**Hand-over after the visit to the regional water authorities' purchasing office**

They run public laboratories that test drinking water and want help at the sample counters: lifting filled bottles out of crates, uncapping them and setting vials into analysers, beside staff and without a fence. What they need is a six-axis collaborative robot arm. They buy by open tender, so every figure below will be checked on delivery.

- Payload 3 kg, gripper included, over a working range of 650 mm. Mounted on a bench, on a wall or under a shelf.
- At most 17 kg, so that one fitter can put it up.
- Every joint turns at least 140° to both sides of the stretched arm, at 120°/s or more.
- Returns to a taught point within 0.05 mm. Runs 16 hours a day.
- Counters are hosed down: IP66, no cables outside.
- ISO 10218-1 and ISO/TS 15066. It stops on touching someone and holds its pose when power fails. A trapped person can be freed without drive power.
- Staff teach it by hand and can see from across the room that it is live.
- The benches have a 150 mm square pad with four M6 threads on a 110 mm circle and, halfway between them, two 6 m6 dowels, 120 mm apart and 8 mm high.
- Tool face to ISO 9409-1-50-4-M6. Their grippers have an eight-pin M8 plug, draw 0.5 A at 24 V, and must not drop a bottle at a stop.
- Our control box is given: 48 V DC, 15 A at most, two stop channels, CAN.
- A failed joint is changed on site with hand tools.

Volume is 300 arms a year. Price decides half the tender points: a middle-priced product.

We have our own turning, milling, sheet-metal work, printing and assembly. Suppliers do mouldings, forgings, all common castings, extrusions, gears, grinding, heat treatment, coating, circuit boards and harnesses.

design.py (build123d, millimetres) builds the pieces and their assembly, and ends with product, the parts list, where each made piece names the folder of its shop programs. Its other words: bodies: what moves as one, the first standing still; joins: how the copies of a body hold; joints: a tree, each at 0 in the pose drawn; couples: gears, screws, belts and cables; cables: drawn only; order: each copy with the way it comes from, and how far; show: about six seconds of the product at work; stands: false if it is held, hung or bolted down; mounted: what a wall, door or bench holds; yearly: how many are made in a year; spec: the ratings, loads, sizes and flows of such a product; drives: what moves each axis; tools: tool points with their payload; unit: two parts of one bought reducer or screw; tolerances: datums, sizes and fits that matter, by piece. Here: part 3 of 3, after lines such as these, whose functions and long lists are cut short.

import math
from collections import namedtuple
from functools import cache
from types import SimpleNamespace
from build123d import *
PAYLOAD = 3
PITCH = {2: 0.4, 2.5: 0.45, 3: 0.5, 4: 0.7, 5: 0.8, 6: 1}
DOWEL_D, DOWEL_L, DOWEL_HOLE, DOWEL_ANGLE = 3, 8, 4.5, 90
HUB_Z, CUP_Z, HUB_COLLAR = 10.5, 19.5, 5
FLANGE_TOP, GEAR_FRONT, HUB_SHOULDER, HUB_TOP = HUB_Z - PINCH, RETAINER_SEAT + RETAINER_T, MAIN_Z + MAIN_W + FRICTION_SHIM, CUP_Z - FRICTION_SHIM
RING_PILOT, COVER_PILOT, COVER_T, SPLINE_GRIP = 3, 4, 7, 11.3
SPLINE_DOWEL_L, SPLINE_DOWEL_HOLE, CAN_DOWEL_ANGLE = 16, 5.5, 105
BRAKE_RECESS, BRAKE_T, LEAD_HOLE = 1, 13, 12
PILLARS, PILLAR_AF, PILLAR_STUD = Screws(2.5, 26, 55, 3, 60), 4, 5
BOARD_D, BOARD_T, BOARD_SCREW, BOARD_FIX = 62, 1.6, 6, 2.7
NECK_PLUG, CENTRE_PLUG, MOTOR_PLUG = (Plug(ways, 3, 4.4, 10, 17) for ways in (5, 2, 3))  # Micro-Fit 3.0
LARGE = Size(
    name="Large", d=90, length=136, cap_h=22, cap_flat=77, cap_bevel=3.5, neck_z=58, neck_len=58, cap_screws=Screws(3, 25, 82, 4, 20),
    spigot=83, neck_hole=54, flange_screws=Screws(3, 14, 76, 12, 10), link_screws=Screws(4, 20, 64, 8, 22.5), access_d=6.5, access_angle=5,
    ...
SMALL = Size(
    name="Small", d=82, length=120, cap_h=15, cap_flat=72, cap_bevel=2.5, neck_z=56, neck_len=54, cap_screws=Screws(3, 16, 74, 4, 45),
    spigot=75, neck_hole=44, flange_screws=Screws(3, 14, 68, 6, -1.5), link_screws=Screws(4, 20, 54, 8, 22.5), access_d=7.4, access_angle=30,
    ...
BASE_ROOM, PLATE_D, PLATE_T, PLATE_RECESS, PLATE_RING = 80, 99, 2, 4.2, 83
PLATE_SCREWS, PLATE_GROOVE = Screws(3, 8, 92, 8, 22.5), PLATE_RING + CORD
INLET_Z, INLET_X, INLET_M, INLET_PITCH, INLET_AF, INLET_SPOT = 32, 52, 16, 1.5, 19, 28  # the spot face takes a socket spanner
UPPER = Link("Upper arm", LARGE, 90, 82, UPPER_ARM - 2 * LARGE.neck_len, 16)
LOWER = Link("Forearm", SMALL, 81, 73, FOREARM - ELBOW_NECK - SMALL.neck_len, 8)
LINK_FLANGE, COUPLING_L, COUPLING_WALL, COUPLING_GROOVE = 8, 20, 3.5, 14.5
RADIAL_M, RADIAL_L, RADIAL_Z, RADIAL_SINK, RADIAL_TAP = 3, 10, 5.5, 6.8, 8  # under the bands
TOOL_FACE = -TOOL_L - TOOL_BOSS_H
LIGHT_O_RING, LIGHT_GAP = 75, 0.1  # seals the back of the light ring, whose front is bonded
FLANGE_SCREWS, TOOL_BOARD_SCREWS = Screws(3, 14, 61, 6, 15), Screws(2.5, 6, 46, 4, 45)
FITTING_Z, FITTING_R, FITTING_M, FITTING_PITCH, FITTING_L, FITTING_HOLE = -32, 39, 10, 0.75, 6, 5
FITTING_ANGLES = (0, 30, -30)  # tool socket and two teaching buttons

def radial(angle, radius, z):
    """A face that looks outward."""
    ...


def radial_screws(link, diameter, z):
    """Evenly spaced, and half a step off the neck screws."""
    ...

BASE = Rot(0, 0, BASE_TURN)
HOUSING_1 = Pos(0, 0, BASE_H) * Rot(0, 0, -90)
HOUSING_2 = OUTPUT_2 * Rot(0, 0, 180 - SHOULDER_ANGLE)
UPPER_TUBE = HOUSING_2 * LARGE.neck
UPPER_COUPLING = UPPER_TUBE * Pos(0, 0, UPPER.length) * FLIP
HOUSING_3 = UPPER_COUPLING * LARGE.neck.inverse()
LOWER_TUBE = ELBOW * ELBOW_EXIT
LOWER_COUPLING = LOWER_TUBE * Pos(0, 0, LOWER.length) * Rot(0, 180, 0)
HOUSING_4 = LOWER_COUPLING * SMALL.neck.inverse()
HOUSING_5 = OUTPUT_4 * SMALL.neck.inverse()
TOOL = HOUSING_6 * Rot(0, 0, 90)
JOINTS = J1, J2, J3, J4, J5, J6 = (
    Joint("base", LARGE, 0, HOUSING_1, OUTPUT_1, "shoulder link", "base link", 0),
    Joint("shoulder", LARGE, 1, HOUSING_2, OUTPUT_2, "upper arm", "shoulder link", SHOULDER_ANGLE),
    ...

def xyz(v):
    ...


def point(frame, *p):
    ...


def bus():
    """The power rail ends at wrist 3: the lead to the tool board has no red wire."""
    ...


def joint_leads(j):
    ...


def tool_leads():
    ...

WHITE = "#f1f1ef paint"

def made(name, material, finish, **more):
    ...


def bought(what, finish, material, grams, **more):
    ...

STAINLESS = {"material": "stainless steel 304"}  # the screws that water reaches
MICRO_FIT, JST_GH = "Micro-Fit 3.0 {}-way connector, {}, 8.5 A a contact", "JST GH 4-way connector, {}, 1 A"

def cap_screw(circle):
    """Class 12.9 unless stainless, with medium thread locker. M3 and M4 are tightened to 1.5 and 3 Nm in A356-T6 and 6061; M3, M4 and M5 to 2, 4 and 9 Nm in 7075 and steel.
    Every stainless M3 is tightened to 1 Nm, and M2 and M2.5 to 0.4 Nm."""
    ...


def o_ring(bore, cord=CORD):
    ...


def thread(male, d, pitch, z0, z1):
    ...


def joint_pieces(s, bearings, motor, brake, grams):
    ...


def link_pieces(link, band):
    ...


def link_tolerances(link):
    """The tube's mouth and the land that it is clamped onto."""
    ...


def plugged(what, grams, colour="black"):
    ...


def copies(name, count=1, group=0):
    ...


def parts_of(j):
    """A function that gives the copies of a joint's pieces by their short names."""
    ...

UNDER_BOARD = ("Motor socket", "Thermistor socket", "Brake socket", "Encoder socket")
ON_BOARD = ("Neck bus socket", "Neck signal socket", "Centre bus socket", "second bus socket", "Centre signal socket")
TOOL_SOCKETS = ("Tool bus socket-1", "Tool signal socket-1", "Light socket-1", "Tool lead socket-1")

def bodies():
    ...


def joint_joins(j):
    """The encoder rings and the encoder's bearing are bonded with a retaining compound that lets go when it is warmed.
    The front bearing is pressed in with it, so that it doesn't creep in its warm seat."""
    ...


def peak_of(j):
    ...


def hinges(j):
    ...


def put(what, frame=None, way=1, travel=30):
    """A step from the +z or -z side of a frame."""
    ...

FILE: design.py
def drive_steps(j):
    """Main bearing, gear, motor, brake, encoders and board: built on the bench, open on all sides."""
    of, h, s = parts_of(j), j.housing, j.size
    down_to = lambda what, z: put(what, h, 1, s.tube_top - z + 3)
    bearing = lambda which: of(which + " bearing inner ring", which + " bearing outer ring")
    rotor = [put(of("gear cover")), put(of("Can dowel"), h, 1, 12), put(bearing("front"), h, -1, 16), {"put": of("retaining ring"), "in_place": "opened"},
             put(of("motor shaft"), h, 1, 14), put(of("motor rotor"), h, 1, 55), put(bearing("rear"), h, 1, 30),
             put(of("wave generator"), h, -1, 10), put(of("wave generator screw"), h, -1, 26), put(of("tube seal"), h, -1, 8)]
    can = [put(of("motor can")), put(of("wave washer"), h, -1, 45), put(of("motor stator"), h, -1, 36)]
    board = [put(of("Drive board")), put(of(*UNDER_BOARD), h, -1, 6), put(of(*ON_BOARD), h, 1, 6)]
    return [put(of("output hub")), put(of("Hub dowel"), h, -1, 8), put(of("friction shim")[1:], h, -1, 15), put(bearing("main"), h, -1, 15), put(of("gear housing"), h, 1, 15),
            put(of("bearing shim"), h, -1, 8), put(of("bearing retainer"), h, -1, 8), put(of("bearing screw"), h, -1, 15), put(of("Housing dowel", "Spline dowel"), h, 1, 30),
            put(of("cable tube"), h, -1, s.tube_top), down_to(of("cup shim"), HUB_TOP),
            down_to(of("flexspline"), CUP_Z), down_to(of("cup clamp"), s.clamp_z), down_to(of("cup screw"), HUB_Z), down_to(of("circular spline"), s.ring_z - RING_PILOT),
            down_to(of("gear O-ring"), s.cover_z), {"group": j.name + " rotor set", "steps": rotor}, down_to([f"@{j.name} rotor set"], s.track_z),
            down_to(of("spline screw"), s.ring_z - 11), {"group": j.name + " stator set", "steps": can}, down_to([f"@{j.name} stator set"], s.can_z), down_to(of("can screw"), s.cover_z),
            down_to(of("brake", "brake disc"), s.brake_z), down_to(of("motor encoder ring"), s.encoder_z), down_to(of("encoder read head"), s.brake_z + BRAKE_T),
            down_to(bearing("encoder"), s.head_z), down_to(of("brake screw"), s.floor_z), down_to(of("output encoder ring"), s.head_z), down_to(of("Board pillar"), s.floor_z),
            {"group": j.name + " board set", "steps": board}, put([f"@{j.name} board set"], h, 1, MOTOR_PLUG.mated + 3), put(of("Board screw")[:-1], h, 1, 15)]


def joint_steps(j, *more):
    """The drive goes into its housing from the output end. With seal and flange it is a finished joint, which is run in and calibrated.
    Then its bus lead is threaded up the cable tube and fixed by the foot grip, and it comes to the arm."""
    of, h = parts_of(j), j.housing
    return [{"group": j.name + " drive", "steps": drive_steps(j)},
            {"group": j.name + " joint", "steps": [put(of("housing")), put([f"@{j.name} drive"], h, -1, j.size.length), put(of("retainer screw"), h, -1, 28), put(of("lip seal"), h, -1, 6),
                                                   put(of("friction shim")[:1], h, -1, 14), put(of("output flange"), h, -1, 14), put(of("hub screw"), h, -1, 26),
                                                   put(of("flange O-ring", "Flange dowel"), h, -1, 8), put(of("foot grip"), h, -1, 12), *more]}]


def hung(j, frame, way, *more, travel=12):
    return [*joint_steps(j, *more), put([f"@{j.name} joint"], frame, way, travel)]


def bolted(j):
    """With the next link against the output, the flange screws go down the access holes."""
    return put(parts_of(j)("flange screw"), j.housing, 1, j.size.length + 10)


def closing_steps(j):
    """When the whole arm stands, both bus leads are plugged on top of the board, and the cap goes on."""
    of, h, s = parts_of(j), j.housing, j.size
    return [put(of("head grip", "Earth lug"), h, 1, 12), put(of("Board screw")[-1:], h, 1, 15), put(of("cap gasket"), h, 1, 22), put(of("cap"), h, 1, 26), put(of("cap screw"), h, 1, s.cap_screws.length + 8)]


def link_steps(link, k, tube, coupling, j):
    """A tube on its neck, and the next joint on the tube. The coupling's O-ring and the band are shut rings, stretched over rather than opened."""
    n, count = link.name, link.size.link_screws.count
    dowels, rings = copies("Link dowel", 2, k), copies(f"{n} O-ring", 2)
    fitted = [{"group": f"{n} {piece} set", "steps": [put([f"{n} {piece}-1"]), put([dowel, o_ring_copy], face, -1, 8)]}
              for piece, face, dowel, o_ring_copy in zip(("tube", "coupling"), (tube, coupling), dowels, rings)]
    coupled = [put([f"@{n} coupling set"], coupling, 1, 12), put(copies("Link screw", count, 2 * k + 1), coupling, 1, 35), {"put": [f"{n} coupling O-ring-1"], "in_place": "opened"}]
    screws = [put([screw], coupling * spot, 1, 14) for screw, spot in zip(copies(f"{n} radial screw", link.radial_count), radial_screws(link, link.d, RADIAL_Z))]
    return [*fitted, put([f"@{n} tube set"], tube, 1, 12), put(copies("Link screw", count, 2 * k), tube, 1, link.length + 15),
            *hung(j, tube, 1, *coupled, travel=COUPLING_L + 5), *screws, {"put": [f"{n} band-1"], "in_place": "opened"}]


def tool_steps():
    board = [put(["Tool board-1"]), put(list(TOOL_SOCKETS[:-1]), TOOL, 1, 6), put(list(TOOL_SOCKETS[-1:]), TOOL, -1, 6)]
    fittings = [put([copy], TOOL * radial(angle, FITTING_R, FITTING_Z), 1, 12) for copy, angle in zip(["Tool socket-1", *copies("Teach button", 2)], FITTING_ANGLES)]
    flange = [put(["Tool flange-1"]), put(["Tool dowel-1"], TOOL, 1, 8), *fittings, put(["@tool board set"], TOOL, 1, 24), put(copies("Tool board screw", TOOL_BOARD_SCREWS.count), TOOL, 1, 26),
              put(["Light ring-1"], TOOL, 1, 16), put(["LED strip-1"], TOOL, 1, 16), put(["Tool O-ring-1"], TOOL, 1, 12), put(["Flange base-1"], TOOL, 1, 16),
              put(copies("Tool flange screw", FLANGE_SCREWS.count), TOOL, 1, 24)]
    return [{"group": "tool board set", "steps": board}, {"group": "tool set", "steps": flange}, put(["@tool set"], TOOL, -1, 12)]


def order():
    return [put(["Base-1"]), put(["Base socket-1"], BASE * radial(0, INLET_X, INLET_Z), 1, 25), *hung(J1, HOUSING_1, 1), bolted(J1),
            put(["Base O-ring-1"], BASE, -1, 10), put(["Base plate-1"], BASE, -1, 10), put(copies("Base plate screw", PLATE_SCREWS.count), BASE, -1, 14),
            *hung(J2, HOUSING_2, 1), bolted(J2),
            *link_steps(UPPER, 0, UPPER_TUBE, UPPER_COUPLING, J3), put(["Elbow-1"], HOUSING_3, -1, 12), bolted(J3),
            *link_steps(LOWER, 1, LOWER_TUBE, LOWER_COUPLING, J4), *hung(J5, HOUSING_4, -1), bolted(J4),
            *hung(J6, HOUSING_5, -1), bolted(J5), *tool_steps(), bolted(J6), *(step for j in JOINTS for step in closing_steps(j))]


product = {
    "name": "Six-axis collaborative robot arm, 3 kg, 650 mm",
    "yearly": 300,
    "pieces": {
        **made("Base", "aluminium 6061-T6", WHITE), **made("Base plate", "aluminium 5052-H32", "aluminium"), **made("Elbow", "aluminium A356", WHITE),
        "Base O-ring": o_ring(PLATE_RING), "Base plate screw": {"bought": f"ISO7380 M{PLATE_SCREWS.m}x{PLATE_SCREWS.length}", **STAINLESS},
        "Base socket": bought("M17 panel socket, IP67, 48 V 20 A, with earth on its shell, safe and standby rails and CAN", "nickel", "brass C360", 25,
                              threads=[thread(True, INLET_M, INLET_PITCH, 0, BASE_ROOM / 2 + 1 - INLET_X)]),
        **joint_pieces(LARGE, (6805, 6804, 6701), "300 W, 0.95 Nm, 3000 rpm", "6 W, 0.8 Nm",
                       dict(seal=4, outer=98, inner=52, shim=0.5, cup=40, ring=128, cam=120, stator=280, rotor=85, brake=118, disc=16, track=13, head=14)),
        **joint_pieces(SMALL, (6804, 6803, 6700), "120 W, 0.38 Nm, 3000 rpm", "4 W, 0.35 Nm",
                       dict(seal=3.5, outer=80, inner=40, shim=0.3, cup=18, ring=49, cam=45, stator=125, rotor=38, brake=62, disc=9, track=7, head=9)),
        **made("Drive board", "FR4", "green plastic"), **made("Tool board", "FR4", "green plastic"),
        **{f"{where} dowel": {"bought": f"ISO2338 {DOWEL_D}x{DOWEL_L}"} for where in ("Flange", "Hub", "Link", "Housing", "Can", "Tool")}, "Spline dowel": {"bought": f"ISO2338 {DOWEL_D}x{SPLINE_DOWEL_L}"},
        "Link screw": cap_screw(LARGE.link_screws),
        "Board pillar": bought(f"hex pillar M{PILLARS.m} x {PILLARS.length}, male and female", "brass", "brass C360", 2.8,
                               threads=[thread(True, PILLARS.m, PITCH[PILLARS.m], 0, -PILLAR_STUD), thread(False, PILLARS.m, PITCH[PILLARS.m], PILLARS.length, PILLARS.length - BOARD_SCREW - 1)]),
        "Board screw": cap_screw(PILLARS._replace(length=BOARD_SCREW)), "Tool board screw": cap_screw(TOOL_BOARD_SCREWS),
        "Neck bus socket": plugged(MICRO_FIT.format(5, "lying"), 2.4), "Centre bus socket": plugged(MICRO_FIT.format(2, "lying"), 1.2),
        "Neck signal socket": plugged(JST_GH.format("lying"), 0.3, "white"), "Centre signal socket": plugged(JST_GH.format("lying"), 0.3, "white"),
        "Earth lug": bought(f"insulated crimp ring terminal M{PILLARS.m}, 18 AWG", "tin", "copper", 0.3),
        "Motor socket": plugged(MICRO_FIT.format(3, "upright"), 1.6), "Brake socket": plugged("JST PH 2-way connector, 2 A", 0.3, "white"),
        "Encoder socket": plugged("JST SH 8-way connector, 1 A", 0.2, "white"), "Thermistor socket": plugged("JST SH 2-way connector, 1 A", 0.1, "white"),
        **link_pieces(UPPER, "#c4c4c2 plastic"),
        **link_pieces(LOWER, "#f1f1ef plastic"),
        **made("Flange base", "aluminium 6061-T6", "aluminium"), **made("Tool flange", "aluminium 6061-T6", "aluminium"), **made("Light ring", "PC", "#3d86e8 plastic"),
        "LED strip": bought("self-adhesive LED strip, blue, 3 mm wide, 24 V 1 W", "white plastic", "silicone", 2),
        "Tool O-ring": o_ring(LIGHT_O_RING), "Tool flange screw": cap_screw(FLANGE_SCREWS),
        "Tool bus socket": plugged("JST XH 2-way connector, 3 A", 0.4, "white"), "Tool signal socket": plugged(JST_GH.format("upright"), 0.3, "white"),
        "Tool lead socket": plugged("JST SH 12-way connector, 1 A", 0.3, "white"),
        "Light socket": plugged("JST SH 2-way connector, lying, 1 A", 0.1, "white"),
        "Tool socket": bought("M8 panel socket, 8-pin, IP67, 30 V 1.5 A", "nickel", "brass C360", 5, threads=[thread(True, FITTING_M, FITTING_PITCH, 0, -FITTING_L)]),
        "Teach button": bought("sealed push button 10 mm, IP67, 24 V 0.1 A", "black plastic", "stainless steel 304", 4, threads=[thread(True, FITTING_M, FITTING_PITCH, 0, -FITTING_L)]),
    },
    "bodies": bodies(),
    "joins": [*(join for j in JOINTS for join in joint_joins(j)),
              *([dowel, seat + "-1", "press"] for dowel, seat in zip(copies("Link dowel", 4), ("Upper arm tube", "Upper arm coupling", "Forearm tube", "Forearm coupling"))),
              ["LED strip-1", "Tool flange-1", "glue"], ["Light ring-1", "Tool flange-1", "glue"], ["Tool dowel-1", "Tool flange-1", "press"],
              *([socket, "Tool board-1", "solder"] for socket in TOOL_SOCKETS)],
    "joints": [hinge for j in JOINTS for hinge in hinges(j)],
    "couples": [{"follows": j.name + " motor", "drive": j.name, "ratio": j.size.ratio * (1 if j in (J1, J2) else -1), "between": parts_of(j)("wave generator", "flexspline"), "unit": True} for j in JOINTS],
    "drives": [{"joint": j.name, "by": parts_of(j)("motor stator", "motor rotor"), "rated": j.size.rated, "peak": peak_of(j), "speed": j.size.speed, "brake": True} for j in JOINTS],
    "tools": [{"on": "Tool flange-1", "at": xyz(point(TOOL, 0, 0, TOOL_FACE)), "payload_kg": PAYLOAD}],

    # Rails. The control box holds their fuses, the braking resistor and the two channels of the stop circuit: one cuts the power rail, the other the safe rail. All come in by the base socket.
    # Power, 48 V, 12 A at most: the red bus wires, to the six bridges. Two pairs share it as far as wrist 1 (6 A a contact); one carries the 5 A beyond. The black return is never cut.
    # Safe, 48 V, 0.7 A: one core of the grey cable, fused on each board. It alone feeds the brake coils and the gate drivers (12 V), and no motor can feed it back.
    #   When it is cut, each brake's guard transistor opens and a 42 V clamp lets the armature go within 20 ms, whatever the controller does.
    #   The gate drivers' capacitors last some 50 ms, in which the motors brake and hold; then the bridges are off.
    # Standby, 48 V, 0.6 A: a second core of the grey cable, fused on each board and left on at a stop. It feeds the seven controllers, the encoders, CAN (3.3 V), the light and the tool's 24 V,
    #   so a gripper keeps its load and the box reads position and brakes throughout. It reaches no bridge, gate driver or brake. CAN: the grey cable's twisted pair.
    # Earth: the green wire, from the base socket's shell to a pillar of every drive and to the tool flange.
    # Each motor: three half bridges of its drive board, by the motor socket and three 18 AWG leads (large: 4.4 A rms at rated torque, 7.8 at peak; small: 2.8 at peak).
    #   Its currents: a shunt and an amplifier in each half bridge. Its thermistor: the thermistor socket; a second one lies beside the bridges.
    # Each brake: the board's brake switch, whose state the controller reads back, by the brake socket and two leads. To free the arm without drive power, a 48 V battery is put
    #   on the safe and standby rails at the base socket; a brake then lifts while both teach buttons are held, or, with its cap off, the service button on its board.
    #   As long as it is lifted, the board closes the three lower switches of its bridge, which shorts the windings, so that the arm sinks slowly.
    # Each pair of encoders: the board's serial input and supply, by the encoder socket and a flat cable from the read head.
    # Tool socket (24 V 0.8 A, switched and short-circuit proof) and teach buttons: the tool board's lead socket. LED strip: its light socket. Return and earth to that board are 22 AWG.
    # Each bus lead is finished and tested beforehand. Its small plugs pass a cable tube one by one; its neck plugs are drawn up by a cord, past the can's flat and through the board's notch.
    #   Head grip and foot grip squeeze it at both ends of the tube, so no twist or pull reaches a crimp. Between them it lies untwisted in the middle of the range, with 3 of slack,
    #   and twists as a loose bunch over 115 (small: 100). Beyond the foot grip it is 40 longer than drawn, to be plugged before the links close, and lies in a bow in the neck or tool flange
    # The leads of motor, brake and encoders are 30 longer than drawn and lie in a bow beside the brake, so that the board lifts out to be unplugged
    "cables": [*bus(), *(lead for j in JOINTS for lead in joint_leads(j)), *tool_leads()],
    "order": order(),
    "show": [
        {"light": True, "seconds": 0.3},
        {"move": {"shoulder": -45, "elbow": 15, "wrist 1": -29, "wrist 3": -90}, "seconds": 1.2},
        {"move": {"shoulder": -58, "elbow": 2, "wrist 1": -3}, "seconds": 0.6},
        {"move": {"shoulder": -40, "elbow": 15, "wrist 1": -34}, "seconds": 0.6},
        {"move": {"base": 110, "wrist 2": 60, "wrist 3": 90}, "seconds": 1.4},
        {"move": {"shoulder": -58, "elbow": 2, "wrist 1": -3, "wrist 2": 0}, "seconds": 0.8},
        {"move": {"base": 0, "shoulder": 0, "elbow": 0, "wrist 1": 0, "wrist 3": 0}, "seconds": 1.4}],
    "tolerances": link_tolerances(UPPER) | link_tolerances(LOWER),
    "stands": False,
    "mounted": ["Base-1"],
    "spec": {"grams": 15600, "volts": 48, "ip": 66, "loads": [{"joint": j.name, "newton_metres": peak_of(j)} for j in JOINTS],
             "mates": [["Tool flange-1", "PCD 50"], ["Base-1", "PCD 110"]]},
}
